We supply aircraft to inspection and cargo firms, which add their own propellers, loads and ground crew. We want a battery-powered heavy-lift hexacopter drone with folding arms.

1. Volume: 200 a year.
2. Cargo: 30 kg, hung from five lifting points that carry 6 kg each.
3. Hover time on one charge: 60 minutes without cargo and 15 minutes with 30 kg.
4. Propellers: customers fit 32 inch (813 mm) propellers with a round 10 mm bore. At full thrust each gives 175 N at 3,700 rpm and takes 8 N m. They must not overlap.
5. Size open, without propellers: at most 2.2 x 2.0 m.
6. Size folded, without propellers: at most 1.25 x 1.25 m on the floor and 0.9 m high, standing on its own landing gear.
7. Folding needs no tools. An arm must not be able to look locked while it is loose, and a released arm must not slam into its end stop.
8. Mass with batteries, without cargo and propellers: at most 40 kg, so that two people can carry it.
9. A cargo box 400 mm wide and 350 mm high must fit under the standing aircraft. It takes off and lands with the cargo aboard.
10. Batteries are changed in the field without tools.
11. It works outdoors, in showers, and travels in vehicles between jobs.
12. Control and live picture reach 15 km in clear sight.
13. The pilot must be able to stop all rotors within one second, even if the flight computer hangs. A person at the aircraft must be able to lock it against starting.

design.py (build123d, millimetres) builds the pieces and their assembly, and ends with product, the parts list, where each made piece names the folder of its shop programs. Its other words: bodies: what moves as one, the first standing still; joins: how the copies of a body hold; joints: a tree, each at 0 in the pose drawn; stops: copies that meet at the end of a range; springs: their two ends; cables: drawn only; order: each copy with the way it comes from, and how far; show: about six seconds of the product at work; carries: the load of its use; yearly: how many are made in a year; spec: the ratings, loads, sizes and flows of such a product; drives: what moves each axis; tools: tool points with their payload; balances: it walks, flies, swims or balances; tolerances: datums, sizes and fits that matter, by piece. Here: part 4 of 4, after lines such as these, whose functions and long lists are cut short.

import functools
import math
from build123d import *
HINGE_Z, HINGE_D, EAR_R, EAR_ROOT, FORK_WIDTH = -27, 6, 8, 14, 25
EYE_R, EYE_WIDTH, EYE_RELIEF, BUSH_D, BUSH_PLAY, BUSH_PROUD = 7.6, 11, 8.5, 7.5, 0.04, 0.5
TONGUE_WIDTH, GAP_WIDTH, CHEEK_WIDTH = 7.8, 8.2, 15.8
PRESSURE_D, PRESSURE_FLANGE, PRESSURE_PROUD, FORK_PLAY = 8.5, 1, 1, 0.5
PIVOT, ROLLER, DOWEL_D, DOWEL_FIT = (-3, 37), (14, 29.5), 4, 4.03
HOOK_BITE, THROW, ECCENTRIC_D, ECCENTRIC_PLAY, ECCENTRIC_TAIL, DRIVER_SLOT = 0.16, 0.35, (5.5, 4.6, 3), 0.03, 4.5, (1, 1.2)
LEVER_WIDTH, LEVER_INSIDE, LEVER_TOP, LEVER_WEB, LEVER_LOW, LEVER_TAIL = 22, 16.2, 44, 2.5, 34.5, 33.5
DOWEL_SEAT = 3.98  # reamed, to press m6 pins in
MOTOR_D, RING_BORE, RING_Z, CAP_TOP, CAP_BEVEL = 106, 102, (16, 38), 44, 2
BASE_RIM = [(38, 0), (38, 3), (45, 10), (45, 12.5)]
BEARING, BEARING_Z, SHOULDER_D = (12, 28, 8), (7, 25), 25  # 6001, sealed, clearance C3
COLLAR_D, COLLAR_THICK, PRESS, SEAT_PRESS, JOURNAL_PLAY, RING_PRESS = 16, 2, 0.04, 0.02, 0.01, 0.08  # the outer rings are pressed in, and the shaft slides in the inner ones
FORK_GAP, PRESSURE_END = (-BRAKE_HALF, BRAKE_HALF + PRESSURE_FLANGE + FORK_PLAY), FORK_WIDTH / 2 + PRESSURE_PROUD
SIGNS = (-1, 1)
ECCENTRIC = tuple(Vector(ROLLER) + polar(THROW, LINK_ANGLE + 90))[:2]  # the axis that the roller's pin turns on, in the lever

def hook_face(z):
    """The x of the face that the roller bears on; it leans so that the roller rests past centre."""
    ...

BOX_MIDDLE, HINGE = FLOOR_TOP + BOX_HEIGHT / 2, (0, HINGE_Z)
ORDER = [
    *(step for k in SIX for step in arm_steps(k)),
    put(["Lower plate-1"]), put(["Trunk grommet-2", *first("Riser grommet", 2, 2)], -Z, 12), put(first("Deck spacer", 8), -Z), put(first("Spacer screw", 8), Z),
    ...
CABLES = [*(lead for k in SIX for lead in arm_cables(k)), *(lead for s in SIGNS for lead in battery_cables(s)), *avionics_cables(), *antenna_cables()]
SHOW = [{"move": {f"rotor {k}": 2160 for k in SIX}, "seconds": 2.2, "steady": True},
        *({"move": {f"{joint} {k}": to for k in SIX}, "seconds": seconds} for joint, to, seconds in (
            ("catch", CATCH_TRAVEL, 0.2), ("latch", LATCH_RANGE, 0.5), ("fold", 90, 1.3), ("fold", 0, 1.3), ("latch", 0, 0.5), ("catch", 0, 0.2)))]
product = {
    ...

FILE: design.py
    "tolerances": {
        "Motor base": {"general": "ISO 2768-mK", "datums": [[BASE_RIM[0][0] - 1, 0, 0], [(BEARING[1] - SEAT_PRESS) / 2, 0, BEARING_Z[0] + 4]],
                       "features": [{"at": [(BEARING[1] - SEAT_PRESS) / 2, 0, z + 4], "size": [-0.008, 0.013], "position": 0.03, "ra": 0.8} for z in BEARING_Z]},  # 28 N7
        **{shaft: {"general": "ISO 2768-mK", "features": [{"at": [(BEARING[0] - JOURNAL_PLAY) / 2, 0, BEARING_Z[1]], "size": [-0.007, 0.004], "ra": 0.8},  # 12 g6
                                                          {"at": [(BEARING[0] + PRESS) / 2, 0, CAP_TOP - 4], "size": "h5"}]} for shaft in ("Rotor shaft", "Left rotor shaft")},
        "Bell cap": {"general": "ISO 2768-mK", "features": [{"at": [BEARING[0] / 2, 0, CAP_TOP - 4], "size": "H6"}, {"at": [(RING_BORE + RING_PRESS) / 2, 0, RING_Z[1] - 2], "size": "js6", "position": 0.03}]},
        "Rotor ring": {"general": "ISO 2768-mK", "features": [{"at": [RING_BORE / 2, 0, RING_Z[1] - 2], "size": "JS6"}]},
        "Latch lever": {"general": "ISO 2768-mK", "features": [{"at": [x, y, z], "d": d, "size": fit, "position": 0.05} for (x, z), y, d, fit in (
            (PIVOT, LEVER_WIDTH / 2 - 1, DOWEL_SEAT, "H6"), (ECCENTRIC, 1 - LEVER_WIDTH / 2, ECCENTRIC_D[0], "H7"))]},
        "Fold socket": {"general": "ISO 2768-mK", "features": [*({"at": [0, s * (FORK_WIDTH / 2 - 2), HINGE_Z], "d": d, "size": "H7", "position": 0.05} for s, d in zip(SIGNS, (HINGE_D, PRESSURE_D))),
                                                                *({"at": [EAR_R - 2, y, HINGE_Z], "place": 0.05} for y in FORK_GAP), {"at": [hook_face(ROLLER[1] - 1), 0, ROLLER[1] - 1], "place": 0.05}]},
        "Fold knuckle": {"general": "ISO 2768-mK", "features": [*({"at": [x, y, z], "d": d, "size": "H7", "position": 0.05} for (x, z), y, d in ((HINGE, 0, BUSH_D), (PIVOT, CHEEK_WIDTH / 2 - 1, DOWEL_FIT))),
                                                                 *({"at": [2 - EYE_R, s * EYE_WIDTH / 2, HINGE_Z], "place": 0.05} for s in SIGNS)]}},
    "cables": CABLES,
    "order": ORDER,
    "show": SHOW,
    "spec": {"size": [1960, 1740, 760], "grams": 31000,
             "volts": 51.8, "watts": 3100, "run_hours": 1, "use": "vehicle, outdoor", "rpm": 2700,
             "loads": [{"on": "Rotor shaft-1", "newtons": 175, "way": [0, 0, 1]}]},  # full thrust
}
